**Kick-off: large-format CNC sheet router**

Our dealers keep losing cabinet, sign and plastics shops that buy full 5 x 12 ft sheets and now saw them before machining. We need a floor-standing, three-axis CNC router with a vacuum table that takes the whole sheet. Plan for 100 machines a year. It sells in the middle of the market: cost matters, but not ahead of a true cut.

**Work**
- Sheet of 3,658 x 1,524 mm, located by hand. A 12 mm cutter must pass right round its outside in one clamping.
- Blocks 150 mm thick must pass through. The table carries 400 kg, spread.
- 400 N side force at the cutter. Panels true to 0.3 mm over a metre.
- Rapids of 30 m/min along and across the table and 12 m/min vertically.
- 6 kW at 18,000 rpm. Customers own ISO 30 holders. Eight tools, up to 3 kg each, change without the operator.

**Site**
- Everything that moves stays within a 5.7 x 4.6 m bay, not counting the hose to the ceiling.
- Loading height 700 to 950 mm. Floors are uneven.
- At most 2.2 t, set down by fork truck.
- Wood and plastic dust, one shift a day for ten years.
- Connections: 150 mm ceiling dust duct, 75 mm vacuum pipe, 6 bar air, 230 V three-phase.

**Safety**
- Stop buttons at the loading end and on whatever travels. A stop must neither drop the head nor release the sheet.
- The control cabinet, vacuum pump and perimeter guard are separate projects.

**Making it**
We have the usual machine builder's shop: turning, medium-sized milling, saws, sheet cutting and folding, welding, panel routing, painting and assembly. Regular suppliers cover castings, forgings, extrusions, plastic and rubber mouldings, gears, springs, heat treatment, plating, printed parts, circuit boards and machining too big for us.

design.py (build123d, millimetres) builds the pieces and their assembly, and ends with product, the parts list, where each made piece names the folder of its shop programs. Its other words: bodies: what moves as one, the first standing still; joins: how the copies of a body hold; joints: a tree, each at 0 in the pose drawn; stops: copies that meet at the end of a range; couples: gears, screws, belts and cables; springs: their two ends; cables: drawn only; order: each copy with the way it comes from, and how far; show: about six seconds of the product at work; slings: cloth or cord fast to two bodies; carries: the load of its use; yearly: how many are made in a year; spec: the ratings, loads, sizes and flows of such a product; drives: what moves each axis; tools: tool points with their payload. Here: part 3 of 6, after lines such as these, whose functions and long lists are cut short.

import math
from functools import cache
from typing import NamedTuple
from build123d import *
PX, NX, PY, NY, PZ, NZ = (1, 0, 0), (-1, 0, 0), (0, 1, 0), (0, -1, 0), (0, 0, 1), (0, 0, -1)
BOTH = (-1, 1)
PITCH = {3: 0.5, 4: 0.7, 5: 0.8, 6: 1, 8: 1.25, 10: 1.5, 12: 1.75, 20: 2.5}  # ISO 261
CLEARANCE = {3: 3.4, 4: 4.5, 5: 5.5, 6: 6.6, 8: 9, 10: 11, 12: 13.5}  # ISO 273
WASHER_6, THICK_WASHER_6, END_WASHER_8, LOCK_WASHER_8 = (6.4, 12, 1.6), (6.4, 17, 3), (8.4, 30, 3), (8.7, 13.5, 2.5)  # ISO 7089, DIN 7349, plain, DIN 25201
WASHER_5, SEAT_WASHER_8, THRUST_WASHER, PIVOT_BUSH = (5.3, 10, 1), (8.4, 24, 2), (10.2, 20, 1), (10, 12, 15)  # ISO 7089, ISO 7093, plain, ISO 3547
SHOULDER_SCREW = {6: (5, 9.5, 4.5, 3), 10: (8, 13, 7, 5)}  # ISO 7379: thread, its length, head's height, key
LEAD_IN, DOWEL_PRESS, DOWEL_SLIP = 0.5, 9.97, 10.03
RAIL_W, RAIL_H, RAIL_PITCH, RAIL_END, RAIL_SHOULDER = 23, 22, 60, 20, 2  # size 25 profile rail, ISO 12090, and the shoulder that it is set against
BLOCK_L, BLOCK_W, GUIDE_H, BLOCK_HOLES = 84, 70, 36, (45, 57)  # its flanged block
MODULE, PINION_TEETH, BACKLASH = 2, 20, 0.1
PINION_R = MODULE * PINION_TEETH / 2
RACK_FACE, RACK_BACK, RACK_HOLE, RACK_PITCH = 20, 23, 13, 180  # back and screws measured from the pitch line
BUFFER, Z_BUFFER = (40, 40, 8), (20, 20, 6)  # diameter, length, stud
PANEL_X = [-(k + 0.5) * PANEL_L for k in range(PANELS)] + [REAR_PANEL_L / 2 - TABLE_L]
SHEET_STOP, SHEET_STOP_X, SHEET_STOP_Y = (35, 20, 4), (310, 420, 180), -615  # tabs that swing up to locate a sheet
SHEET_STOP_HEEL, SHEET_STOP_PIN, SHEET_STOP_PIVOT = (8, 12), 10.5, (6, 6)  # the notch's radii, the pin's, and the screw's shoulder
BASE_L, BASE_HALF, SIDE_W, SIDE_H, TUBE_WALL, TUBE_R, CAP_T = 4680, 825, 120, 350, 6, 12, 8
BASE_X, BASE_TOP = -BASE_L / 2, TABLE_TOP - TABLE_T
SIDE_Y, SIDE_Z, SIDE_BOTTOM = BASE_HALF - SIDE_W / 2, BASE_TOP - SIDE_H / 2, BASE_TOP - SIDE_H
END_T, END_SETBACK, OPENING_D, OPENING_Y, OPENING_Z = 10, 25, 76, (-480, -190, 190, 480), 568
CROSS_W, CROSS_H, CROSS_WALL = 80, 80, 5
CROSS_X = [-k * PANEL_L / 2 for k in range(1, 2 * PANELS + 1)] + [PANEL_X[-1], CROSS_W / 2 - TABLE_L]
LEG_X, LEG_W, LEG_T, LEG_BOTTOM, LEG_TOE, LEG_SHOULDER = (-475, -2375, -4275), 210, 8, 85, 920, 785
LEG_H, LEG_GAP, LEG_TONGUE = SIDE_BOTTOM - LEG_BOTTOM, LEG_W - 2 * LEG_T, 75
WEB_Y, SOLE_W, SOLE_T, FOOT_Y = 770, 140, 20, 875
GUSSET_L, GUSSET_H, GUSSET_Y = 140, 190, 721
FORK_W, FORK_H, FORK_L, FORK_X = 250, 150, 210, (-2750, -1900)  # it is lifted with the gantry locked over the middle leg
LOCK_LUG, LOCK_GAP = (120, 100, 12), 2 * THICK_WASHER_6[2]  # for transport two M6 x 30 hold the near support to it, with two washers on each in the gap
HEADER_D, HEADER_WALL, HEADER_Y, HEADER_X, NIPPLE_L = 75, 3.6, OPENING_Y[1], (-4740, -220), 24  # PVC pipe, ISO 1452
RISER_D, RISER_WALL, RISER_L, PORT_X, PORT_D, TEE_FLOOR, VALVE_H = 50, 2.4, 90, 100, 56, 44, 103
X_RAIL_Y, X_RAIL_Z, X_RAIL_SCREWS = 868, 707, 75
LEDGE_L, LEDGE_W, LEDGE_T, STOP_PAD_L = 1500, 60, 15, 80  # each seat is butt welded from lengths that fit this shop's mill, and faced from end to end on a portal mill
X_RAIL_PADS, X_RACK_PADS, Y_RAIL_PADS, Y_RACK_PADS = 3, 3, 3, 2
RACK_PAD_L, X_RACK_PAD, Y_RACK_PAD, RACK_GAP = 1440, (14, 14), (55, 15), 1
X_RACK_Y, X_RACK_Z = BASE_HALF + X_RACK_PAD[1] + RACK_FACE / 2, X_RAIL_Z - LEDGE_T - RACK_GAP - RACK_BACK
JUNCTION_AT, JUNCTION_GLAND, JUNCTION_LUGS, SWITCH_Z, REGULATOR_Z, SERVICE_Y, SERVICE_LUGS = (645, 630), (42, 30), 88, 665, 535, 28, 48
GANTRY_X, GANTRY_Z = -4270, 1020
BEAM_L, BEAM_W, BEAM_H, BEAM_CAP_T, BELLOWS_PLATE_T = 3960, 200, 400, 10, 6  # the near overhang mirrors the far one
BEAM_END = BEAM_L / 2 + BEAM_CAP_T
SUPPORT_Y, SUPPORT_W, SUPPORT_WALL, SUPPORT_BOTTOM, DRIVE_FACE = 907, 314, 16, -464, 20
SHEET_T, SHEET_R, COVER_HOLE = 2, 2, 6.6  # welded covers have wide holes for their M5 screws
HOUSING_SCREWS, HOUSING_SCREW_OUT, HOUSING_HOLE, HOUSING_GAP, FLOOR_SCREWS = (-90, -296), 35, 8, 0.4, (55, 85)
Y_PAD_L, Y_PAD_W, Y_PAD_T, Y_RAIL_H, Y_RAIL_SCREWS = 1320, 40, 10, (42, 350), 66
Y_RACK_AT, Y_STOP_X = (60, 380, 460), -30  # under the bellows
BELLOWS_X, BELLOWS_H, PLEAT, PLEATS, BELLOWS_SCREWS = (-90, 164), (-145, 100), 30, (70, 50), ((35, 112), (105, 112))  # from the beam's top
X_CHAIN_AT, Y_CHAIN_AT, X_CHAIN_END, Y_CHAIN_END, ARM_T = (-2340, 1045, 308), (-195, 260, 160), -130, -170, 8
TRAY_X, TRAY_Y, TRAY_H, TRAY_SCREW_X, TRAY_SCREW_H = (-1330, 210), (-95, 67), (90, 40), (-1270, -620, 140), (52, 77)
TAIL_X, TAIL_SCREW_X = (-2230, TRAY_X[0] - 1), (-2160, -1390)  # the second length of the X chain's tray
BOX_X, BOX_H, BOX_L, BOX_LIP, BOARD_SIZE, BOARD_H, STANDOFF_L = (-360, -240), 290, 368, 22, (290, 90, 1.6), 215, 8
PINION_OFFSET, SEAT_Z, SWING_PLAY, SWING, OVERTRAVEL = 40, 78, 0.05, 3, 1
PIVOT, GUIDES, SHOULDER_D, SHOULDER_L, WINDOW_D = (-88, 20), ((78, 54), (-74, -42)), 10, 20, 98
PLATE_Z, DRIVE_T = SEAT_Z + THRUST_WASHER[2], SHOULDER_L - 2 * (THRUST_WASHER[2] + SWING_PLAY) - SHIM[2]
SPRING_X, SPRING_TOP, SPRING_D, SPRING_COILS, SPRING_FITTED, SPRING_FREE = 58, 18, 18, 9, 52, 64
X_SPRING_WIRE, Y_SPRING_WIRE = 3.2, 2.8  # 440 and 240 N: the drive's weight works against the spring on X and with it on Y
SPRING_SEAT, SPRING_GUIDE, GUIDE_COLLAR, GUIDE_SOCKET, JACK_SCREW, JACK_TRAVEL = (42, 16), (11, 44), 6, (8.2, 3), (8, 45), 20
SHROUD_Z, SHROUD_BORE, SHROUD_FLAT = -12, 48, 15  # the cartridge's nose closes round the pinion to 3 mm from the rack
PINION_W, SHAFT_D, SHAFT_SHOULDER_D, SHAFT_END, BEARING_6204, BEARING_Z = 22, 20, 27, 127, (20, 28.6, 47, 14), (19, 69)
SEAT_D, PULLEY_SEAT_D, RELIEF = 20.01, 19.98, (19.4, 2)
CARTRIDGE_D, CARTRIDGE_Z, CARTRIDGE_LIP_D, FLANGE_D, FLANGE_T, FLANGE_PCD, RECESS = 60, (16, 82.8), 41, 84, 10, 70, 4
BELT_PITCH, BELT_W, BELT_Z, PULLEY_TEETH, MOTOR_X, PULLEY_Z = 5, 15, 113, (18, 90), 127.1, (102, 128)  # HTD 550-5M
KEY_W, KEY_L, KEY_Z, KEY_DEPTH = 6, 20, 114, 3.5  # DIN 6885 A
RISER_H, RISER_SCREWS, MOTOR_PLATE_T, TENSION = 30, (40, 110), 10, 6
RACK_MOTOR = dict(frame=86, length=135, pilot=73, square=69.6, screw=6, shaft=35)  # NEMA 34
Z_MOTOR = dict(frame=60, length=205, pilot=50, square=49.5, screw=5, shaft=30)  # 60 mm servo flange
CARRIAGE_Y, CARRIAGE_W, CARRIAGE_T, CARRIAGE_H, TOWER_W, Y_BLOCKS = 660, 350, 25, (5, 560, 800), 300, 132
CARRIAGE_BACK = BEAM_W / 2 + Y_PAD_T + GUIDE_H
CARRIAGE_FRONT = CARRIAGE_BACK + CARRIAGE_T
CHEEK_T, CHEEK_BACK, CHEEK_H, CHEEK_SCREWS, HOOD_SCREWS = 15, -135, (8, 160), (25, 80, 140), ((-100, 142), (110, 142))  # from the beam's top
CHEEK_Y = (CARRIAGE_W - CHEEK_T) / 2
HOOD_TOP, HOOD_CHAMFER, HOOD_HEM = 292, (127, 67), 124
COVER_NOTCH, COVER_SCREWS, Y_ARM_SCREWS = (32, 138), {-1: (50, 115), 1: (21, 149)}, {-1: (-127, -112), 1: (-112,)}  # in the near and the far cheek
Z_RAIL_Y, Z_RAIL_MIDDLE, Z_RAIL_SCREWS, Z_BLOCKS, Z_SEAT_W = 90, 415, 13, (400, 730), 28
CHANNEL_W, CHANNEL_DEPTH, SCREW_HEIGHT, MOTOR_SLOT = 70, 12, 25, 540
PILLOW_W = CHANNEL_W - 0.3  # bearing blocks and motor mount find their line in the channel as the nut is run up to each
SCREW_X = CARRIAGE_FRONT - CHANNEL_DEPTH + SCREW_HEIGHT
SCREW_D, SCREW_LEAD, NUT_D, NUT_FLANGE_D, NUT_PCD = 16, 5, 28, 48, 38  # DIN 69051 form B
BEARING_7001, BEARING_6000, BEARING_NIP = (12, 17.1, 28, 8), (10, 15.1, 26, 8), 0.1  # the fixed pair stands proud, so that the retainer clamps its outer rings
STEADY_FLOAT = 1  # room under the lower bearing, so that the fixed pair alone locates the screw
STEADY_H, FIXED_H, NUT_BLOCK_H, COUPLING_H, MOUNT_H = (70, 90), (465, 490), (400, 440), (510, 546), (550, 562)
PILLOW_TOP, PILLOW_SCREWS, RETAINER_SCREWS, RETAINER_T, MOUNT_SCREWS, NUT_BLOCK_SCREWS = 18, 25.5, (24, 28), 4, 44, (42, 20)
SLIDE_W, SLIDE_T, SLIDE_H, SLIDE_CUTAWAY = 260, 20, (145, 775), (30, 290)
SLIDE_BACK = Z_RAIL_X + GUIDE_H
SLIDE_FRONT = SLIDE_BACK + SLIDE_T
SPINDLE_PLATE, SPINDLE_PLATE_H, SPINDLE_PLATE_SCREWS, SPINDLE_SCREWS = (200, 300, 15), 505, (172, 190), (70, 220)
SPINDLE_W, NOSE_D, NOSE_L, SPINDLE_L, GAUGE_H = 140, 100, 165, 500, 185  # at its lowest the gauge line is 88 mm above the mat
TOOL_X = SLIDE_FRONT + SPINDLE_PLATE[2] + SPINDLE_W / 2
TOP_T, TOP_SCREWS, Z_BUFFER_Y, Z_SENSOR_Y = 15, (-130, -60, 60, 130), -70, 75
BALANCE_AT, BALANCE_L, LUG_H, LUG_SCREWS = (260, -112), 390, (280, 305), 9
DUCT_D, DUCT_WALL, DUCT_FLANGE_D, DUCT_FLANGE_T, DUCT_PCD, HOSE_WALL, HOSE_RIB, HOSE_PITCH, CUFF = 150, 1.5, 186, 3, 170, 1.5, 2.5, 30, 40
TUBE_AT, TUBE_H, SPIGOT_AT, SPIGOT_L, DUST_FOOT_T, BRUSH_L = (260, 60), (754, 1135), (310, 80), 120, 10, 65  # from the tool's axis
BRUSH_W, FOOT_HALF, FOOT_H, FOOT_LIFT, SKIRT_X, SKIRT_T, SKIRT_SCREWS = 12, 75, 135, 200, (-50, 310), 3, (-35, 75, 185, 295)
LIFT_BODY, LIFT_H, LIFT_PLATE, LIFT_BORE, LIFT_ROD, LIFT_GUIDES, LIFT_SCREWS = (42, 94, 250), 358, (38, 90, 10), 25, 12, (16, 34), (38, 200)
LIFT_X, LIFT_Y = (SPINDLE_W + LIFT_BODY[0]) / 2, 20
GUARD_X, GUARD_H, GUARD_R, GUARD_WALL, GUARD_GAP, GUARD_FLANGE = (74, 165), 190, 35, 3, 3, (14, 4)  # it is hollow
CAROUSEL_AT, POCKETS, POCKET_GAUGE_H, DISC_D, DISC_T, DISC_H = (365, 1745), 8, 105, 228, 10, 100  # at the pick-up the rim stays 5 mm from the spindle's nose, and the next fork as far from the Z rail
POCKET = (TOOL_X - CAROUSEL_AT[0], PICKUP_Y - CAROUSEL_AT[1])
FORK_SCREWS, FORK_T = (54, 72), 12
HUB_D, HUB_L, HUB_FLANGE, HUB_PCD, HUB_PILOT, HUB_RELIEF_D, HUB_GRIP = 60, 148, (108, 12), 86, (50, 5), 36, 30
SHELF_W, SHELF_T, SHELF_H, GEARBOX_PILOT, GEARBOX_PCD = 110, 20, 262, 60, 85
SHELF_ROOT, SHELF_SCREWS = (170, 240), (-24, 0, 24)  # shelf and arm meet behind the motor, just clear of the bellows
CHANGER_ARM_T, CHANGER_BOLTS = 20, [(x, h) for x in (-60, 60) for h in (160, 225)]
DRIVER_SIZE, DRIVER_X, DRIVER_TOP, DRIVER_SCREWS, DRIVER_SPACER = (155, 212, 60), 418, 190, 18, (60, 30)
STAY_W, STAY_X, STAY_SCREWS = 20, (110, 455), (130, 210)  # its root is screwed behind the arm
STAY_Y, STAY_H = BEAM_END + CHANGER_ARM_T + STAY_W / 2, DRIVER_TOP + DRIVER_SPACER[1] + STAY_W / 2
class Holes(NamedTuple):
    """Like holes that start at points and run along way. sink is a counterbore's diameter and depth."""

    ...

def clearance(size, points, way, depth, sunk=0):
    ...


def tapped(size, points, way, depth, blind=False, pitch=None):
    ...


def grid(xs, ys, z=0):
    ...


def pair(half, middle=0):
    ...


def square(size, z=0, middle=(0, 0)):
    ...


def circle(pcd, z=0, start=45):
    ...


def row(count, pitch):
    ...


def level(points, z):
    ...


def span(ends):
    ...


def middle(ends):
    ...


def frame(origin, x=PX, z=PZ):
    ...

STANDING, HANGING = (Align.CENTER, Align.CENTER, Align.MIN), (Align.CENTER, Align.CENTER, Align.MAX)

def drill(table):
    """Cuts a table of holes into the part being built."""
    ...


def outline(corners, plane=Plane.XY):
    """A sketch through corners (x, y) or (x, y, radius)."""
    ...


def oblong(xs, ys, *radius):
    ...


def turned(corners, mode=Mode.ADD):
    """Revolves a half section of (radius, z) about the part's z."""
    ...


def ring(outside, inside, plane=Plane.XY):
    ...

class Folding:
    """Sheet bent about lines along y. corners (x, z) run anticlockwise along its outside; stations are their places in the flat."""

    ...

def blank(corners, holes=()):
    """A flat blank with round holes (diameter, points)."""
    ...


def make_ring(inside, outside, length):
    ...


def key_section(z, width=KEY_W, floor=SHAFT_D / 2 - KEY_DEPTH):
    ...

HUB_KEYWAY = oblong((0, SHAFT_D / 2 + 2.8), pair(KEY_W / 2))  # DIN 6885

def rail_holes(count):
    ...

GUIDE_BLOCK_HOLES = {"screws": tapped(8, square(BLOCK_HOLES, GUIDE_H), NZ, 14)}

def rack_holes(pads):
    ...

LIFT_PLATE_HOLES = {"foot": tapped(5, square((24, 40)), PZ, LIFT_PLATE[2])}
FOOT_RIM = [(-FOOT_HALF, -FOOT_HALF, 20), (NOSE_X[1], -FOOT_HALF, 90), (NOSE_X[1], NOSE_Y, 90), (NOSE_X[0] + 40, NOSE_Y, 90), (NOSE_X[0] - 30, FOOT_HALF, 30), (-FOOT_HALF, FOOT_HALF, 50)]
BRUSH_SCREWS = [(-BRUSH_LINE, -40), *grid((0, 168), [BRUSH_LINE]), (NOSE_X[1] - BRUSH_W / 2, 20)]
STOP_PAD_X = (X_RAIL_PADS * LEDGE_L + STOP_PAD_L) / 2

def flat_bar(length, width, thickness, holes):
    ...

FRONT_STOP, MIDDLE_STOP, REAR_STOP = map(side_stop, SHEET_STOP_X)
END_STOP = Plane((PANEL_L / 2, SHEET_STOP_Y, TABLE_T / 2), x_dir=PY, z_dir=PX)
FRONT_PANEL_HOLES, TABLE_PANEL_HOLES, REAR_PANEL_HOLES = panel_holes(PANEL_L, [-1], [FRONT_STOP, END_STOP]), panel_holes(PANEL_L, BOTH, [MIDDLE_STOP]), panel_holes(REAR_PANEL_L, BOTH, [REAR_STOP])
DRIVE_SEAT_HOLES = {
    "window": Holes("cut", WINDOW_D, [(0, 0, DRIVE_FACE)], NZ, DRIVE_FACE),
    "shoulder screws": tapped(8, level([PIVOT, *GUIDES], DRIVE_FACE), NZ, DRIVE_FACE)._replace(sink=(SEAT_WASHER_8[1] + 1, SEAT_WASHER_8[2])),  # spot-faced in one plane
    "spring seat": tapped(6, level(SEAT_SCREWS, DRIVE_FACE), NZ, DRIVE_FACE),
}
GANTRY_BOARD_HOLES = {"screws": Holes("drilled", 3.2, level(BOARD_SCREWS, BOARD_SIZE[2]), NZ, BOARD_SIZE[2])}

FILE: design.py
SOCKETS = {"changer": -119, "far stop": -98, "control": -65, "signals": -19, "spindle": 31, "z home": 66, "y home": 83, "y end": 100, "near stop": 119}  # along the board's lower edge


def make_gantry_board():
    with BuildPart() as board:
        Box(*BOARD_SIZE, align=STANDING)
        drill(GANTRY_BOARD_HOLES)
    return board.part


# ---- Rack drive ----
DRIVE_PLATE_HOLES = {
    "shaft": Holes("cut", CARTRIDGE_LIP_D, [(0, 0, 0)], PZ, DRIVE_T),
    "recess": Holes("bored", CARTRIDGE_D, [(0, 0, 0)], PZ, RECESS, blind=True),
    "pivot": Holes("reamed", PIVOT_BUSH[1], level([PIVOT], 0), PZ, DRIVE_T),
    "risers": tapped(6, square(RISER_SCREWS, 0, (MOTOR_X, 0)), PZ, DRIVE_T),
    "cartridge": clearance(5, circle(FLANGE_PCD, DRIVE_T), NZ, DRIVE_T, sunk=6),
}
GUIDE_SLOTS = [[tuple(Vector(PIVOT) + (Vector(guide) - Vector(PIVOT)).rotate(Axis.Z, angle))[:2] for angle in (-OVERTRAVEL, SWING)] for guide in GUIDES]
GUIDE_SLOT_W = SHOULDER_D + 0.5


def make_drive_plate():
    left, right = pair(17, SPRING_X)
    with BuildPart() as plate:
        extrude(outline([(-104, 0, 10), (-86, -56, 10), (-56, -56, 10), (-40, -42, 20), (left, -42, 2), (left, SPRING_TOP, 7.5), (right, SPRING_TOP, 7.5), (right, -42, 2), (94, -42, 8), (94, -64, 4), (158, -64, 4), (158, 72, 10), (48, 72, 10), (20, 42, 20), (-104, 42, 12)]), amount=DRIVE_T)
        with BuildSketch():
            for ends in GUIDE_SLOTS:
                SlotCenterPoint(tuple(map(middle, zip(*ends))), ends[1], GUIDE_SLOT_W)  # it runs on past the mesh, so the spring's force goes into the rack
        extrude(amount=DRIVE_T, mode=Mode.SUBTRACT)
        drill(DRIVE_PLATE_HOLES)
    return plate.part


BEARING_CARTRIDGE_HOLES = {"screws": tapped(5, circle(FLANGE_PCD, PLATE_Z), NZ, FLANGE_T)}
SPIGOT_D, SHROUD_CUT = CARTRIDGE_D - 0.04, RACK_FACE / 2 + 3 - SHROUD_Z


def make_bearing_cartridge():
    (start, end), seat, body, spigot = CARTRIDGE_Z, BEARING_6204[2] / 2, CARTRIDGE_D / 2, SPIGOT_D / 2
    outside = [(body - 1, SHROUD_Z), (body, SHROUD_Z + 1), (body, PLATE_Z - FLANGE_T), (FLANGE_D / 2, PLATE_Z - FLANGE_T), (FLANGE_D / 2, PLATE_Z), (spigot, PLATE_Z), (spigot, end - LEAD_IN), (spigot - LEAD_IN, end)]
    inside = [(seat + LEAD_IN, end), (seat, end - LEAD_IN), (seat, BEARING_Z[0]), (CARTRIDGE_LIP_D / 2, BEARING_Z[0]), (CARTRIDGE_LIP_D / 2, start), (SHROUD_BORE / 2, start), (SHROUD_BORE / 2, SHROUD_Z)]
    with BuildPart() as cartridge:
        turned(outside + inside)
        extrude(outline(oblong(pair(body), (SHROUD_FLAT, CARTRIDGE_D)), Plane.XY.offset(SHROUD_Z)), amount=SHROUD_CUT, mode=Mode.SUBTRACT)
        drill(BEARING_CARTRIDGE_HOLES)
    return cartridge.part


def pinion_section():
    base, root, tip = PINION_R * math.cos(math.radians(20)), PINION_R - 1.25 * MODULE, PINION_R + MODULE

    def involute(radius):
        return math.tan(math.acos(base / radius)) - math.acos(base / radius)

    def flank(tooth, side, radius):
        angle = 2 * math.pi * tooth / PINION_TEETH + side * ((math.pi * MODULE / 2 - BACKLASH) / (2 * PINION_R) + involute(PINION_R) - involute(max(radius, base)))
        return radius * math.cos(angle), radius * math.sin(angle)

    with BuildSketch(Plane.XY.offset(-PINION_W / 2)) as sketch:
        with BuildLine():
            for tooth in range(PINION_TEETH):
                for side in BOTH:
                    Spline(*[flank(tooth, side, base + (tip - base) * k / 4) for k in range(5)])
                Line(flank(tooth, -1, tip), flank(tooth, 1, tip))
                Polyline(flank(tooth, 1, base), flank(tooth, 1, root), flank(tooth + 1, -1, root), flank(tooth + 1, -1, base))
        make_face()
    return sketch.sketch


PINION_SHAFT_HOLES = {"end": tapped(8, [(0, 0, SHAFT_END)], NZ, 16, blind=True)}
JOURNAL_END = BEARING_Z[1] + BEARING_6204[3]
PINION_NECK = [(SHAFT_SHOULDER_D / 2 + 1.5, PINION_W / 2), (SHAFT_SHOULDER_D / 2, PINION_W / 2 + 1.5)]  # no sharp corner beside the hardened teeth


def make_pinion_shaft():
    shoulder = BEARING_Z[0]
    with BuildPart() as shaft:
        extrude(pinion_section(), amount=PINION_W)
        turned([(0, PINION_W / 2), *PINION_NECK, (SHAFT_SHOULDER_D / 2, shoulder), (RELIEF[0] / 2, shoulder), (RELIEF[0] / 2, shoulder + RELIEF[1]), (SEAT_D / 2, shoulder + RELIEF[1]),
                (SEAT_D / 2, JOURNAL_END), (PULLEY_SEAT_D / 2, JOURNAL_END + 1), (PULLEY_SEAT_D / 2, SHAFT_END - 1), (PULLEY_SEAT_D / 2 - 1, SHAFT_END), (0, SHAFT_END)])
        extrude(key_section(KEY_Z), amount=KEY_W, mode=Mode.SUBTRACT)
        drill(PINION_SHAFT_HOLES)
    return shaft.part


SPACER_L = span(BEARING_Z) - BEARING_6204[3]
OUTER_SPACER, INNER_SPACER, PULLEY_SPACER, SCREW_SPACER = (CARTRIDGE_LIP_D, 46.8, SPACER_L), (20.2, SHAFT_SHOULDER_D, SPACER_L), (20.2, SHAFT_SHOULDER_D, PULLEY_Z[0] - JOURNAL_END), (12.1, 16.5, 6)
SPACER_CHAMFER = 0.3


def spacer(inside, outside, length):
    with BuildPart() as sleeve:
        extrude(ring(outside, inside), amount=length)
        chamfer(sleeve.edges().filter_by(GeomType.CIRCLE), SPACER_CHAMFER)
    return sleeve.part


def make_outer_spacer():
    return spacer(*OUTER_SPACER)


def make_inner_spacer():
    return spacer(*INNER_SPACER)


def make_pulley_spacer():
    return spacer(*PULLEY_SPACER)


def make_screw_spacer():
    return spacer(*SCREW_SPACER)


MOTOR_RISER_HOLES = {"screws": clearance(6, grid(pair(RISER_SCREWS[0] / 2), [0], RISER_H), NZ, RISER_H)}


def make_motor_riser():
    return flat_bar(60, 16, RISER_H, MOTOR_RISER_HOLES)


MOTOR_PLATE_HOLES = {"pilot": Holes("bored", RACK_MOTOR["pilot"], [(0, 0, MOTOR_PLATE_T)], NZ, MOTOR_PLATE_T), "motor": tapped(6, square([RACK_MOTOR["square"]] * 2, MOTOR_PLATE_T), NZ, MOTOR_PLATE_T)}


def make_motor_plate():
    half = [(31, -64, 4), (43, -43, 6), (43, 43, 6), (31, 64, 4)]
    with BuildPart() as plate:
        extrude(outline(half + [(-x, -y, r) for x, y, r in half]), amount=MOTOR_PLATE_T)
        with BuildSketch():
            with Locations(*square(RISER_SCREWS)):
                SlotCenterToCenter(TENSION, CLEARANCE[6])  # the slots tension the belt
        extrude(amount=MOTOR_PLATE_T, mode=Mode.SUBTRACT)
        drill(MOTOR_PLATE_HOLES)
    return plate.part


SPRING_SEAT_HOLES = {"screws": clearance(6, grid(pair(13), [0], SHOULDER_L), NZ, SHOULDER_L, sunk=7), "jack screw": tapped(JACK_SCREW[0], [(0, -SPRING_SEAT[1] / 2, SHOULDER_L / 2)], PY, SPRING_SEAT[1])}


def make_spring_seat():
    return flat_bar(*SPRING_SEAT, SHOULDER_L, SPRING_SEAT_HOLES)


GUIDE_L = GUIDE_COLLAR + SPRING_GUIDE[1]
GUIDE_PROFILE = [(SPRING_GUIDE[0] / 2 - 1, GUIDE_L), (SPRING_GUIDE[0] / 2, GUIDE_L - 1), (SPRING_GUIDE[0] / 2, GUIDE_COLLAR), (SPRING_D / 2, GUIDE_COLLAR)]


def make_spring_guide():
    """It sits on the jack screw's tip. With that backed off, the spring is slack even when the pinion is swung clear."""
    with BuildPart() as guide:
        turned([(0, GUIDE_L), *GUIDE_PROFILE, (SPRING_D / 2, 0), (0, 0)])
        Cylinder(GUIDE_SOCKET[0] / 2, GUIDE_SOCKET[1], align=STANDING, mode=Mode.SUBTRACT)
    return guide.part


def coil_spring(wire):
    return make_ring(SPRING_D - 2 * wire, SPRING_D, SPRING_FITTED)  # the coils are drawn as their envelope


def make_mesh_spring():
    return coil_spring(X_SPRING_WIRE)


def make_y_mesh_spring():
    return coil_spring(Y_SPRING_WIRE)


# ---- Carriage ----
CHANNEL = oblong(pair(CHANNEL_W / 2), (STEADY_H[0] - 15, MOTOR_SLOT + 30), 10)
Z_SEATS = [oblong([side * (Z_RAIL_Y - RAIL_W / 2 + y) for y in (0, Z_SEAT_W)], (CARRIAGE_H[0] - 15, CARRIAGE_H[2] + 15), 10) for side in BOTH]  # each rail lies against the inner wall
CARRIAGE_PLATE_HOLES = {
    "blocks": clearance(8, [p for y in pair(Y_BLOCKS) for h in Y_RAIL_H for p in square(BLOCK_HOLES, CARRIAGE_T, (y, h))], NZ, CARRIAGE_T, sunk=11),
    "cheeks": clearance(5, grid(pair(CHEEK_Y), [BEAM_H + h for h in CHEEK_SCREWS], CARRIAGE_T), NZ, CARRIAGE_T, sunk=7),
    "rails": tapped(6, grid(pair(Z_RAIL_Y), [Z_RAIL_MIDDLE + h for h in row(Z_RAIL_SCREWS, RAIL_PITCH)], CARRIAGE_T - RAIL_SHOULDER), NZ, 15, blind=True),
    "bearing blocks": tapped(6, grid(pair(PILLOW_SCREWS), [middle(STEADY_H), middle(FIXED_H)], CARRIAGE_T - CHANNEL_DEPTH), NZ, CARRIAGE_T - CHANNEL_DEPTH),
    "motor mount": tapped(5, grid(pair(MOUNT_SCREWS), [middle(MOUNT_H)], CARRIAGE_T), NZ, 14, blind=True),
    "earth": tapped(5, [(-125, 740, CARRIAGE_T)], NZ, CARRIAGE_T),
    "top plate": tapped(8, grid(TOP_SCREWS, CARRIAGE_H[2:], CARRIAGE_T / 2), NY, 20, blind=True),
}


def make_carriage_plate():
    low, shoulder, top = CARRIAGE_H
    half = [(CARRIAGE_W / 2, low, 3), (CARRIAGE_W / 2, shoulder, 3), (TOWER_W / 2, shoulder + 25, 12), (TOWER_W / 2, top), (CHANNEL_W / 2, top), (CHANNEL_W / 2, MOTOR_SLOT, 10)]
    with BuildPart() as plate:
        extrude(outline(half + [(-x, *rest) for x, *rest in half[::-1]]), amount=CARRIAGE_T)
        extrude(outline(CHANNEL, Plane.XY.offset(CARRIAGE_T)), amount=-CHANNEL_DEPTH, mode=Mode.SUBTRACT)
        for seat in Z_SEATS:
            extrude(outline(seat, Plane.XY.offset(CARRIAGE_T)), amount=-RAIL_SHOULDER, mode=Mode.SUBTRACT)
        drill(CARRIAGE_PLATE_HOLES)
    return plate.part


BULKHEAD_X = Y_RACK_AT[0] - SEAT_Z + DRIVE_FACE / 2


def cheek_holes(side, face, way):
    return {
        "bulkhead": clearance(6, grid([BULKHEAD_X], CHEEK_SCREWS, face), way, CHEEK_T, sunk=7),
        "hood": tapped(5, level(HOOD_SCREWS, face), way, 10, blind=True),
        "bellows": tapped(4, level(BELLOWS_SCREWS, face), way, 9, blind=True),
        "cover": tapped(5, grid([CHEEK_BACK], COVER_SCREWS[side], CHEEK_T / 2), PX, 10, blind=True),
        "chain arm": tapped(5, grid(Y_ARM_SCREWS[side], CHEEK_H[:1], CHEEK_T / 2), PY, 15, blind=True),
        "plate": tapped(5, grid([CARRIAGE_BACK], CHEEK_SCREWS, CHEEK_T / 2), NX, 15, blind=True),
    }


NEAR_CHEEK_HOLES, FAR_CHEEK_HOLES = cheek_holes(-1, CHEEK_T, NZ), cheek_holes(1, 0, PZ)


def cheek(holes):
    with BuildPart() as plate:
        extrude(outline(oblong((CHEEK_BACK, CARRIAGE_BACK), CHEEK_H, 2)), amount=CHEEK_T)
        extrude(outline(oblong((40, 98), (-20, 72), 10)), amount=CHEEK_T, mode=Mode.SUBTRACT)  # it straddles the rack
        drill(holes)
    return plate.part


def make_near_cheek():
    return cheek(NEAR_CHEEK_HOLES)


def make_far_cheek():
    return cheek(FAR_CHEEK_HOLES)


Y_PINION_H = Y_RACK_AT[2] + PINION_R
BULKHEAD_ENDS = pair(CARRIAGE_W / 2 - CHEEK_T, PINION_OFFSET)
BULKHEAD_SCREW_Y = [Y_PINION_H - BEAM_H - h for h in CHEEK_SCREWS]
BULKHEAD_HOLES = {
    **DRIVE_SEAT_HOLES,
    "near cheek": tapped(6, grid(BULKHEAD_ENDS[:1], BULKHEAD_SCREW_Y, DRIVE_FACE / 2), PX, 15, blind=True),
    "far cheek": tapped(6, grid(BULKHEAD_ENDS[1:], BULKHEAD_SCREW_Y, DRIVE_FACE / 2), NX, 15, blind=True),
}


def make_bulkhead():
    with BuildPart() as plate:
        extrude(outline(oblong(BULKHEAD_ENDS, [Y_PINION_H - BEAM_H - h for h in CHEEK_H[::-1]], 2)), amount=DRIVE_FACE)
        drill(BULKHEAD_HOLES)
    return plate.part


HOOD_BACK = CHEEK_BACK - SHEET_T
HOOD_LINE = [(CARRIAGE_BACK - 1, HOOD_TOP), (HOOD_BACK + HOOD_CHAMFER[0], HOOD_TOP), (HOOD_BACK, HOOD_TOP - HOOD_CHAMFER[1])]
HOOD = Folding(*HOOD_LINE, (HOOD_BACK, CHEEK_H[1] + 1))


def hood_blank():
    return blank(oblong((0, HOOD.length), pair(CARRIAGE_W / 2)))


def make_hood():
    with BuildPart() as hood:
        HOOD.fold(hood_blank())
    return hood.part


DRIVE_COVER_HOLES = {"screws": clearance(5, [(side * CHEEK_Y, h, 0) for side in BOTH for h in COVER_SCREWS[side]], PZ, SHEET_T)}


def make_drive_cover():
    """It closes the hood's back round the Y motor, and slides off sideways for the belt."""
    notch, half = MOTOR_X - PINION_OFFSET - (RACK_MOTOR["frame"] + TENSION) / 2 - 3, CARRIAGE_W / 2 - 1
    low, (under, over), top = CHEEK_H[0] + 2, COVER_NOTCH, CHEEK_H[1]
    with BuildPart() as cover:
        extrude(outline([(-half, low, 3), (half, low, 3), (half, under, 3), (notch, under, 12), (notch, over, 12), (half, over, 3), (half, top, 3), (-half, top, 3)]), amount=SHEET_T)
        drill(DRIVE_COVER_HOLES)
    return cover.part


HOOD_SIDE_HOLES = {"screws": Holes("cut", COVER_HOLE, level(HOOD_SCREWS, SHEET_T), NZ, SHEET_T)}


def make_hood_side():
    with BuildPart() as side:
        extrude(outline([HOOD_LINE[0], *[(*corner, SHEET_R + SHEET_T) for corner in HOOD_LINE[1:]], (HOOD_BACK, HOOD_HEM), (HOOD_LINE[0][0], HOOD_HEM)]), amount=SHEET_T)
        drill(HOOD_SIDE_HOLES)
    return side.part


SLIDE_MIDDLE = SLIDE_BACK + SLIDE_T / 2 - TOOL_X
TOP_PLATE_HOLES = {
    "screws": clearance(8, grid([CARRIAGE_BACK + CARRIAGE_T / 2 - TOOL_X], TOP_SCREWS, TOP_T), NZ, TOP_T),
    "tube": Holes("cut", DUCT_D + 1, level([TUBE_AT], TOP_T), NZ, TOP_T),
    "flange": tapped(4, [(TUBE_AT[0] + x, TUBE_AT[1] + y, z) for x, y, z in circle(DUCT_PCD, TOP_T, 60)], NZ, 9, blind=True),
    "cylinder": Holes("drilled", 24.5, [(BALANCE_AT[0] - TOOL_X, BALANCE_AT[1], TOP_T)], NZ, TOP_T),
    "buffer": tapped(Z_BUFFER[2], [(SLIDE_MIDDLE, Z_BUFFER_Y, 0)], PZ, TOP_T),
    "sensor": Holes("drilled", 12.5, [(SLIDE_MIDDLE, Z_SENSOR_Y, 0)], PZ, TOP_T),
}


def make_top_plate():
    """Its origin is on the tool's axis."""
    back, half, (x, y) = CARRIAGE_BACK - TOOL_X, TOWER_W / 2, TUBE_AT
    with BuildPart() as plate:
        extrude(outline([(back, -half, 2), (-20, -half, 20), (-20, y - 100, 30), (x + 100, y - 100, 95), (x + 100, y + 100, 95), (x - 100, y + 100, 70), (x - 100, 55, 20), (-65, 55, 20), (-65, half, 10), (back, half, 2)]), amount=TOP_T)
        drill(TOP_PLATE_HOLES)
    return plate.part

def pillow_screws(heights):
    return clearance(6, [(PILLOW_TOP, y, span(heights) / 2) for y in pair(PILLOW_SCREWS)], NX, PILLOW_TOP + SCREW_HEIGHT, sunk=10)


FIXED_BLOCK_HOLES = {
    "screw": Holes("drilled", 23, [(0, 0, span(FIXED_H))], NZ, span(FIXED_H)),
    "seat": Holes("bored", BEARING_7001[2], [(0, 0, span(FIXED_H))], NZ, 2 * BEARING_7001[3] - BEARING_NIP, blind=True),
    "retainer": tapped(4, square(RETAINER_SCREWS, span(FIXED_H)), NZ, 10, blind=True),
    "screws": pillow_screws(FIXED_H),
}
STEADY_BLOCK_HOLES = {
    "screw": Holes("drilled", 20, [(0, 0, span(STEADY_H))], NZ, span(STEADY_H)),
    "seat": Holes("bored", BEARING_6000[2], [(0, 0, span(STEADY_H))], NZ, BEARING_6000[3] + 1 + STEADY_FLOAT, blind=True),
    "screws": pillow_screws(STEADY_H),
}


def pillow(heights, holes):
    with BuildPart() as block:
        extrude(outline(oblong((-SCREW_HEIGHT, PILLOW_TOP), pair(PILLOW_W / 2), 1)), amount=span(heights))
        drill(holes)
    return block.part


def make_fixed_block():
    return pillow(FIXED_H, FIXED_BLOCK_HOLES)


def make_steady_block():
    return pillow(STEADY_H, STEADY_BLOCK_HOLES)


BEARING_RETAINER_HOLES = {"screw": Holes("cut", 23, [(0, 0, RETAINER_T)], NZ, RETAINER_T), "screws": clearance(4, square(RETAINER_SCREWS, RETAINER_T), NZ, RETAINER_T)}


def make_bearing_retainer():
    with BuildPart() as plate:
        extrude(outline(oblong(pair(PILLOW_TOP + 0.5), pair(22), 4)), amount=RETAINER_T)
        drill(BEARING_RETAINER_HOLES)
    return plate.part


NUT_BLOCK_HOLES = {
    "nut": Holes("bored", NUT_D, [(0, 0, span(NUT_BLOCK_H))], NZ, span(NUT_BLOCK_H)),
    "flange": tapped(5, circle(NUT_PCD, span(NUT_BLOCK_H)), NZ, 13, blind=True),
    "slide": tapped(5, [(SLIDE_BACK - SCREW_X, y, span(NUT_BLOCK_H) / 2 + h) for y, h, _ in square(NUT_BLOCK_SCREWS)], NX, 14, blind=True),
}


def make_nut_block():
    with BuildPart() as block:
        extrude(outline(oblong((-20, SLIDE_BACK - SCREW_X), pair(28), 2)), amount=span(NUT_BLOCK_H))
        drill(NUT_BLOCK_HOLES)
    return block.part


MOUNT_WING = (CARRIAGE_FRONT - SCREW_X, CARRIAGE_FRONT - SCREW_X + 20)
Z_MOTOR_MOUNT_HOLES = {
    "pilot": Holes("bored", Z_MOTOR["pilot"], [(0, 0, span(MOUNT_H))], NZ, span(MOUNT_H)),
    "motor": tapped(5, square([Z_MOTOR["square"]] * 2, span(MOUNT_H)), NZ, span(MOUNT_H)),
    "screws": clearance(5, [(MOUNT_WING[1], y, span(MOUNT_H) / 2) for y in pair(MOUNT_SCREWS)], NX, span(MOUNT_WING)),
}


def make_z_motor_mount():
    back, front = MOUNT_WING
    half = [(31, 31, 3), (front, 31, 4), (front, 52, 1), (back, 52, 1), (back, 30, 3.5), (back - 7.5, 30, 3.5), (back - 7.5, PILLOW_W / 2, 1), (-31, PILLOW_W / 2, 2)]
    with BuildPart() as mount:
        extrude(outline(half + [(x, -y, r) for x, y, r in half[::-1]]), amount=span(MOUNT_H))
        drill(Z_MOTOR_MOUNT_HOLES)
    return mount.part


# ---- Slide ----
PLATE_SCREWS = grid(pair(SPINDLE_PLATE_SCREWS[0] / 2), row(3, SPINDLE_PLATE_SCREWS[1] / 2))
Z_SLIDE_HOLES = {
    "blocks": clearance(8, [p for y in pair(Z_RAIL_Y) for h in Z_BLOCKS for p in square(BLOCK_HOLES[::-1], SLIDE_T, (y, h))], NZ, SLIDE_T, sunk=11),
    "nut block": clearance(5, square(NUT_BLOCK_SCREWS, SLIDE_T, (0, middle(NUT_BLOCK_H))), NZ, SLIDE_T, sunk=6),  # tightened last, once the nut has found the screw's line
    "spindle plate": tapped(8, [(y, SPINDLE_PLATE_H + h, SLIDE_T) for y, h, _ in PLATE_SCREWS], NZ, SLIDE_T),
    "lug": clearance(6, grid(pair(LUG_SCREWS, BALANCE_AT[1]), [middle(LUG_H)]), PZ, SLIDE_T),
}


def make_z_slide():
    (low, top), half, (edge, step), notch = SLIDE_H, SLIDE_W / 2, SLIDE_CUTAWAY, CHANNEL_W / 2
    cutaway = [(edge, low, 2), (edge, step, 15), (half, step + 30, 10)]  # room for the carousel's next holder
    fork = [(notch, top, 2), (notch, MOTOR_SLOT - 5, 10), (-notch, MOTOR_SLOT - 5, 10), (-notch, top, 2)]  # room for the Z motor
    with BuildPart() as slide:
        extrude(outline([(-half, low, 2), *cutaway, (half, top, 4), *fork, (-half, top, 4)]), amount=SLIDE_T)
        drill(Z_SLIDE_HOLES)
    return slide.part


SPINDLE_PLATE_HOLES = {
    "slide": clearance(8, level(PLATE_SCREWS, SPINDLE_PLATE[2]), NZ, SPINDLE_PLATE[2], sunk=8.5),  # their play sets the spindle square
    "spindle": clearance(8, grid(pair(SPINDLE_SCREWS[0] / 2), row(3, SPINDLE_SCREWS[1] / 2)), PZ, SPINDLE_PLATE[2], sunk=8.5),
}


def make_spindle_plate():
    with BuildPart() as plate:
        with BuildSketch():
            RectangleRounded(*SPINDLE_PLATE[:2], 6)
        extrude(amount=SPINDLE_PLATE[2])
        drill(SPINDLE_PLATE_HOLES)
    return plate.part


LUG_BACK = SLIDE_FRONT - BALANCE_AT[0]
BALANCE_LUG_HOLES = {"rod": Holes("drilled", 10.2, [(0, 0, span(LUG_H))], NZ, span(LUG_H)), "slide": tapped(6, [(LUG_BACK, y, span(LUG_H) / 2) for y in pair(LUG_SCREWS)], PX, 18, blind=True)}


def make_balance_lug():
    with BuildPart() as lug:
        extrude(outline([(LUG_BACK, -18, 1), (16, -18, 12), (16, 18, 12), (LUG_BACK, 18, 1)]), amount=span(LUG_H))
        drill(BALANCE_LUG_HOLES)
    return lug.part


GUARD_Y = pair(LIFT_BODY[1] / 2 + GUARD_GAP + GUARD_WALL, LIFT_Y)
GUARD_SCREWS = [*grid((GUARD_X[0] + 10, GUARD_X[1] - 10), [GUARD_Y[0] - GUARD_FLANGE[0] / 2]), (GUARD_X[1] + GUARD_FLANGE[0] / 2, GUARD_Y[1] - GUARD_R)]
DUST_FOOT_HOLES = {
    "port": Holes("cut", DUCT_D - 2 * DUCT_WALL, level([SPIGOT_AT], DUST_FOOT_T), NZ, DUST_FOOT_T),
    "flange": tapped(4, [(SPIGOT_AT[0] + x, SPIGOT_AT[1] + y, z) for x, y, z in circle(DUCT_PCD, DUST_FOOT_T, 60)], NZ, DUST_FOOT_T),
    "brush": clearance(4, level(BRUSH_SCREWS, DUST_FOOT_T), NZ, DUST_FOOT_T),
    "nose": Holes("cut", NOSE_D + 6, [(0, 0, DUST_FOOT_T)], NZ, DUST_FOOT_T),
    "lift": clearance(5, [(LIFT_X + x, LIFT_Y + y, 0) for x, y, _ in LIFT_PLATE_HOLES["foot"].points], PZ, DUST_FOOT_T),
    "guard": tapped(4, level(GUARD_SCREWS, DUST_FOOT_T), NZ, DUST_FOOT_T),
    "skirt": tapped(3, grid(SKIRT_SCREWS, [-FOOT_HALF], DUST_FOOT_T / 2), PY, 9, blind=True),
}


def make_dust_foot():
    """Its origin is on the tool's axis. For a tool change it rises round the spindle's nose until the brush clears the carousel's pull studs."""
    with BuildPart() as foot:
        extrude(outline(FOOT_RIM), amount=DUST_FOOT_T)
        drill(DUST_FOOT_HOLES)
    return foot.part


CHIP_GUARD_HOLES = {"screws": clearance(4, level(GUARD_SCREWS, GUARD_FLANGE[1]), NZ, GUARD_FLANGE[1])}


def make_chip_guard():
    """A hood that keeps chips and fingers off the lift's rods; as the foot rises it slides over the cylinder's body."""
    (back, front), (near, far), (brim, brim_t) = GUARD_X, GUARD_Y, GUARD_FLANGE

    def section(inset):
        return outline([(back, near + inset), (front - inset, near + inset, GUARD_R - inset), (front - inset, far - inset, GUARD_R - inset), (back, far - inset)])

    with BuildPart() as guard:
        extrude(section(0), amount=GUARD_H)
        fillet(guard.edges().group_by(Axis.Z)[-1].sort_by(Axis.X)[1:], GUARD_WALL - 0.5)
        extrude(outline(oblong((back, front + brim), (near - brim, far - GUARD_R + brim / 2), 6)), amount=brim_t)
        extrude(section(GUARD_WALL), amount=GUARD_H - GUARD_WALL, mode=Mode.SUBTRACT)
        extrude(outline(oblong((0, LIFT_X + LIFT_BODY[0] / 2 + GUARD_GAP), (near + GUARD_WALL, far - GUARD_WALL), GUARD_GAP)), amount=GUARD_H, mode=Mode.SUBTRACT)
        drill(CHIP_GUARD_HOLES)
    return guard.part


CHIP_SKIRT_HOLES = {"screws": clearance(3, grid(SKIRT_SCREWS, [DUST_FOOT_T / 2], SKIRT_T), NZ, SKIRT_T)}


def make_chip_skirt():
    with BuildPart() as skirt:
        extrude(outline(oblong(SKIRT_X, (-BRUSH_L, DUST_FOOT_T + 3), 3)), amount=SKIRT_T)
        with Locations(*grid([middle(SKIRT_X) + x for x in row(14, 24)], [-BRUSH_L])):
            Box(2, 2 * BRUSH_L - 16, 3 * SKIRT_T, mode=Mode.SUBTRACT)  # slit into fingers
        drill(CHIP_SKIRT_HOLES)
    return skirt.part


SKIRT_STRIP_HOLES = {"screws": clearance(3, level(CHIP_SKIRT_HOLES["screws"].points, SHEET_T), NZ, SHEET_T)}


def make_skirt_strip():
    with BuildPart() as strip:
        extrude(outline(oblong(SKIRT_X, (-1, DUST_FOOT_T + 1), 3)), amount=SHEET_T)
        drill(SKIRT_STRIP_HOLES)
    return strip.part


def make_dust_tube():
    return make_ring(DUCT_D - 2 * DUCT_WALL, DUCT_D, span(TUBE_H))


def make_dust_spigot():
    return make_ring(DUCT_D - 2 * DUCT_WALL, DUCT_D, SPIGOT_L)


DUCT_FLANGE_HOLES = {"tube": Holes("cut", DUCT_D + 0.2, [(0, 0, DUCT_FLANGE_T)], NZ, DUCT_FLANGE_T), "screws": clearance(4, circle(DUCT_PCD, DUCT_FLANGE_T, 60), NZ, DUCT_FLANGE_T)}


def make_duct_flange():
    with BuildPart() as flange:
        Cylinder(DUCT_FLANGE_D / 2, DUCT_FLANGE_T, align=STANDING)
        drill(DUCT_FLANGE_HOLES)
    return flange.part


# ---- Tool changer ----
CHANGER_ARM_HOLES = {
    "beam": clearance(10, level(CHANGER_BOLTS, 0), PZ, CHANGER_ARM_T),
    "shelf": clearance(8, grid([middle(SHELF_ROOT) + x for x in SHELF_SCREWS], [SHELF_H + SHELF_T / 2]), PZ, CHANGER_ARM_T),
    "stay": tapped(8, grid(STAY_SCREWS, [STAY_H]), PZ, CHANGER_ARM_T),
}


def make_changer_arm():
    top, (root, end) = SHELF_H + SHELF_T, SHELF_ROOT
    with BuildPart() as arm:
        extrude(outline([(-90, 135, 8), (110, 135, 30), (end, 200, 15), (end, top, 2), (root, top, 2), (root, 250, 9), (-90, 250, 8)]), amount=CHANGER_ARM_T)
        drill(CHANGER_ARM_HOLES)
    return arm.part


SHELF_END, SHELF_X = BEAM_END - CAROUSEL_AT[1], [x - CAROUSEL_AT[0] for x in SHELF_ROOT]
CHANGER_SHELF_HOLES = {
    "pilot": Holes("bored", GEARBOX_PILOT, [(0, 0, SHELF_T)], NZ, SHELF_T),
    "gearbox": clearance(6, circle(GEARBOX_PCD, SHELF_T), NZ, SHELF_T),
    "arm": tapped(8, grid([middle(SHELF_X) + x for x in SHELF_SCREWS], [SHELF_END], SHELF_T / 2), NY, 24, blind=True),
}


def make_changer_shelf():
    half, (rear, front), neck = SHELF_W / 2, SHELF_X, SHELF_END - 45
    with BuildPart() as shelf:
        extrude(outline([(-half, -half, 20), (half, -half, 20), (half, half, 30), (front, SHELF_END, 1), (rear, SHELF_END, 1), (rear, neck, 30), (-half, 0, 30)]), amount=SHELF_T)
        drill(CHANGER_SHELF_HOLES)
    return shelf.part


DRIVER_STAY_HOLES = {
    "arm": clearance(8, grid(STAY_SCREWS, [STAY_W / 2]), NY, STAY_W),
    "driver": clearance(6, grid(pair(DRIVER_SCREWS, DRIVER_X), [0], STAY_W / 2), NZ, STAY_W),
}


def make_driver_stay():
    with BuildPart() as stay:
        extrude(outline(oblong(STAY_X, pair(STAY_W / 2))), amount=STAY_W / 2, both=True)
        drill(DRIVER_STAY_HOLES)
    return stay.part


DRIVER_SPACER_HOLES = {"screws": clearance(6, grid(pair(DRIVER_SCREWS), [0], DRIVER_SPACER[1]), NZ, DRIVER_SPACER[1])}


def make_driver_spacer():
    with BuildPart() as spacer:
        Cylinder(DRIVER_SPACER[0] / 2, DRIVER_SPACER[1], align=STANDING)
        drill(DRIVER_SPACER_HOLES)
    return spacer.part


CAROUSEL_HUB_HOLES = {"disc": tapped(6, circle(HUB_PCD), PZ, HUB_FLANGE[1])}
HUB_SPIGOT_D = HUB_PILOT[0] - 0.04


def make_carousel_hub():
    pilot, flange, bore, floor = HUB_SPIGOT_D / 2, HUB_FLANGE[0] / 2, SHAFT_D / 2, HUB_L - HUB_GRIP
    outside = [(pilot - LEAD_IN, -HUB_PILOT[1]), (pilot, LEAD_IN - HUB_PILOT[1]), (pilot, 0), (flange, 0), (flange, HUB_FLANGE[1]), (HUB_D / 2, HUB_FLANGE[1]), (HUB_D / 2, HUB_L - 1), (HUB_D / 2 - 1, HUB_L)]
    inside = [(bore + LEAD_IN, HUB_L), (bore, HUB_L - LEAD_IN), (bore, floor), (HUB_RELIEF_D / 2, floor), (HUB_RELIEF_D / 2, -HUB_PILOT[1])]
    with BuildPart() as hub:
        turned(outside + inside)
        extrude(outline(HUB_KEYWAY), amount=HUB_L, mode=Mode.SUBTRACT)
        drill(CAROUSEL_HUB_HOLES)
    return hub.part


POCKET_PLACES = [Rot(0, 0, 360 / POCKETS * k) * Pos(*POCKET) for k in range(POCKETS)]
CAROUSEL_DISC_HOLES = {
    "pilot": Holes("bored", HUB_PILOT[0], [(0, 0, DISC_T)], NZ, DISC_T),
    "hub": clearance(6, circle(HUB_PCD, DISC_T), NZ, DISC_T),
    "forks": tapped(5, [tuple((pocket * Pos(0, y, DISC_T)).position) for pocket in POCKET_PLACES for y in FORK_SCREWS], NZ, DISC_T),
}


def make_carousel_disc():
    with BuildPart() as disc:
        Cylinder(DISC_D / 2, DISC_T, align=STANDING)
        drill(CAROUSEL_DISC_HOLES)
    return disc.part


# ---- Parts list: what each piece is, which body carries it, and where its copies lie ----
PIECES, PLACES, BODIES, SCREWS = {}, {}, {"base": []}, {}
STEEL, SHEET_STEEL, ALUMINIUM, STAINLESS, TURNING_STEEL = "mild steel S235", "steel DC01", "aluminium 6061-T6", "stainless steel 304", "free-cutting steel 11SMnPb30"
GEAR_STEEL, PHENOLIC, CAST_ALUMINIUM, POLYETHYLENE = "case-hardening steel 16MnCr5", "phenolic laminate", "aluminium A356", "HDPE"
CREAM, ANODISED, ZINC, BLACK, TAN = "#ece8d6 paint", "aluminium", "zinc steel", "black plastic", "#cfb084 plastic"
FORWARD, SIDEWAYS = dict(x=PY, z=PX), dict(x=PX, z=NY)


def each(name, only=None):
    """The names of a piece's copies; only = (k, n) takes the k-th of n equal shares."""
    names = [f"{name}-{k + 1}" for k in range(len(PLACES[name]))]
    return names[only[0] * len(names) // only[1] : (only[0] + 1) * len(names) // only[1]] if only else names


def place_of(copy):
    name, _, number = copy.rpartition("-")
    return PLACES[name][int(number) - 1]


def enter(name, bodies, places, entry):
    PIECES[name], PLACES[name] = entry, places
    bodies = [bodies] if isinstance(bodies, str) else bodies
    for k, body in enumerate(bodies):
        BODIES.setdefault(body, []).extend(each(name, (k, len(bodies))))


def made(name, bodies, places, material=STEEL, finish=CREAM):
    enter(name, bodies, places, {"folder": name.lower().replace(" ", "_"), "material": material, "finish": finish})


def bought(name, bodies, places, what, **more):
    enter(name, bodies, places, {"bought": what, **more})


def on(places, *offsets):
    return [place * offset for place in (PLACES[places] if isinstance(places, str) else places) for offset in offsets]


def seats(places, holes):
    """Where the heads of screws bear in these holes."""
    return on(places, *[Plane(Vector(p) + Vector(holes.way) * holes.sink[1], z_dir=-Vector(holes.way)).location for p in holes.points])


def screws(name, bodies, places, size, length, button=False):
    SCREWS[name] = (size, length, button)
    bought(name, bodies, places, f"{'ISO7380' if button else 'ISO4762'} M{size}x{length}")


def female(table):
    return [{"male": False, "d": h.d, "pitch": h.pitch, "from": p, "to": q} for h in table.values() for p, q in zip(h.points, h.from_behind.points)]


def male(size, start, end, pitch=None):
    return [{"male": True, "d": size, "pitch": pitch or PITCH[size], "from": [0, 0, start], "to": [0, 0, end]}]


def shoulder_thread(diameter, length):
    thread, thread_length, *_ = SHOULDER_SCREW[diameter]
    return male(thread, -length, -length - thread_length)


def rails(axis, bodies, places, count, screw_length):
    length = (count - 1) * RAIL_PITCH + 2 * RAIL_END
    bought(f"{axis} rail", bodies, places, f"profile rail HGR25 x {length}, hardened and ground", material="bearing steel 100Cr6", finish="steel", grams=round(3.2 * length))
    screws(f"{axis} rail screw", bodies, seats(places, rail_holes(count)["screws"]), 6, screw_length)


def guide_blocks(axis, bodies, places):
    bought(f"{axis} block", bodies, places, "linear guide block HGW25CC, preloaded, with double wipers", material="bearing steel 100Cr6", finish="steel", grams=590, threads=female(GUIDE_BLOCK_HOLES))


def racks(axis, bodies, places, pads):
    bought(f"{axis} rack", bodies, places, f"rack module 2, 20 x 25 x {pads * RACK_PAD_L}, induction hardened and ground", material="steel C45", finish="blackened steel", grams=round(3.5 * pads * RACK_PAD_L))
    screws(f"{axis} rack screw", bodies, seats(places, rack_holes(pads)["screws"]), 6, 20)


# Base
HALF_TURN = [Rot(0, 0, 0), Rot(0, 0, 180)]
BASE_SIDES = on([Pos(BASE_X, 0, 0)], *HALF_TURN)
LEGS = on([Pos(x, 0, LEG_BOTTOM) for x in LEG_X], *HALF_TURN)
X_CHAIN = Pos(X_CHAIN_AT)
made("Side beam", "base", [Pos(BASE_X, y, SIDE_Z) for y in pair(SIDE_Y)])
made("Rear cap", "base", [frame((-BASE_L, y, SIDE_Z), **FORWARD) for y in pair(SIDE_Y)])
made("Holder cap", "base", [frame((-CAP_T, -SIDE_Y, SIDE_Z), **FORWARD)])
made("Service cap", "base", [frame((-CAP_T, SIDE_Y, SIDE_Z), **FORWARD)])
made("End plate", "base", [frame((x, 0, SIDE_Z), **FORWARD) for x in (-END_SETBACK - END_T, END_SETBACK - BASE_L)])
made("Cross member", "base", [Pos(x, 0, BASE_TOP - CROSS_H / 2) for x in CROSS_X])
made("Leg plate", "base", on(LEGS, frame((LEG_GAP / 2, 0, 0), **FORWARD)))
made("Leg web", "base", on(LEGS, frame((0, LEG_T - WEB_Y, LEG_H / 2), **SIDEWAYS)))
made("Leg sole", "base", on(LEGS, Pos(0, -WEB_Y - SOLE_W / 2, 0)))
made("Gusset", "base", on(LEGS, *[frame((LEG_W / 2, y + LEG_T / 2, LEG_H), **SIDEWAYS) for y in pair(GUSSET_Y)]))
made("Fork pocket", "base", [Pos(x, y, SIDE_BOTTOM - FORK_H / 2) for x in FORK_X for y in pair(BASE_HALF - FORK_L / 2)])
made("Pipe hanger", "base", [frame((x - LEG_T / 2, HEADER_Y, OPENING_Z), **FORWARD) for x in (CROSS_X[0], CROSS_X[5])])
made("Cable hanger", "base", [frame((x - TUBE_WALL / 2, *JUNCTION_AT), **FORWARD) for x in CROSS_X[1:6:2]])
made("Tray bracket", "base", [X_CHAIN * frame((x - END_T / 2, TRAY_Y[0], 0), **FORWARD) for x in TAIL_SCREW_X + TRAY_SCREW_X])
made("X rail pad", "base", on(BASE_SIDES, *[Pos(x, -BASE_HALF - LEDGE_W / 2, X_RAIL_Z - LEDGE_T) for x in row(X_RAIL_PADS, LEDGE_L)]))
made("Stop pad", "base", on(on(BASE_SIDES, Pos(0, -BASE_HALF - LEDGE_W / 2, X_RAIL_Z - LEDGE_T)), *on(HALF_TURN, Pos(STOP_PAD_X, 0, 0))))
made("Lock lug", "base", [Pos(LEG_X[1] + middle(FLOOR_SCREWS), -BASE_HALF - LOCK_LUG[1] / 2, GANTRY_Z + SUPPORT_BOTTOM - LOCK_GAP - LOCK_LUG[2])])
made("X rack pad", "base", on(BASE_SIDES, *[frame((x, -BASE_HALF, X_RACK_Z + RACK_HOLE), **SIDEWAYS) for x in row(X_RACK_PADS, RACK_PAD_L)]))
bought("Levelling foot", "base", on(LEGS, Pos(0, -FOOT_Y, -LEG_BOTTOM)), "levelling foot 80, M20 x 110, 20 kN", material=STEEL, finish="brass", grams=850, threads=male(20, 30, 140))
bought("Foot nut", "base", on(LEGS, Pos(0, -FOOT_Y, SOLE_T)), "ISO4032 M20")
rails("X", "base", on(BASE_SIDES, Pos(0, -X_RAIL_Y, X_RAIL_Z)), X_RAIL_SCREWS, 25)
racks("X", "base", on(BASE_SIDES, frame((0, -X_RACK_Y, X_RACK_Z), **SIDEWAYS)), X_RACK_PADS)

# Table and vacuum
PORTS = [Pos(x + PORT_X, HEADER_Y, OPENING_Z) for x in PANEL_X]
TABLE_PANELS = {"Front table panel": (PANEL_X[:1], FRONT_PANEL_HOLES), "Table panel": (PANEL_X[1:-1], TABLE_PANEL_HOLES), "Rear table panel": (PANEL_X[-1:], REAR_PANEL_HOLES)}
for name, (xs, _) in TABLE_PANELS.items():
    made(name, "base", [Pos(x, 0, BASE_TOP) for x in xs], PHENOLIC, "#55523c plastic")
TABLE = [copy for name in TABLE_PANELS for copy in each(name)]
bought("Table washer", "base", [seat for name, (_, holes) in TABLE_PANELS.items() for seat in seats(name, holes["screws"])], "thick washer DIN 7349, 6.4 x 17 x 3", material=STEEL, finish=ZINC, grams=4.5)
screws("Table screw", "base", on("Table washer", Pos(0, 0, THICK_WASHER_6[2])), 6, 20)
TAB_PANELS = [(TABLE[0], FRONT_STOP), (TABLE[2], MIDDLE_STOP), (TABLE[3], REAR_STOP), (TABLE[0], END_STOP)]
TAB_SEATS = [place_of(panel) * stop.location for panel, stop in TAB_PANELS]
TABS = [f"sheet stop {k + 1}" for k in range(len(TAB_SEATS))]
bought("Sheet stop washer", "base", TAB_SEATS, "ISO7089 M5")
made("Sheet stop", TABS, on(TAB_SEATS, Pos(0, 0, WASHER_5[2])), STEEL, ZINC)
# Squeezed from 2.55 to 2 mm, the discs press with 220 N; a tab then turns with 8 N at its tip.
bought("Sheet stop spring", "base", on("Sheet stop", Pos(0, 0, (SHEET_STOP[2] + SHEET_STOP_PIVOT[1]) / 2)), "disc spring washers DIN 2093 B 12.5, three in series", material="spring steel", finish="blackened steel", grams=1, flexible=True)
bought("Sheet stop screw", "base", on("Sheet stop", Pos(0, 0, SHEET_STOP_PIVOT[1])), "shoulder screw ISO 7379 6 x 6, M5 with locking patch", material="alloy steel 42CrMo4", finish=ZINC, grams=5, threads=shoulder_thread(*SHEET_STOP_PIVOT))
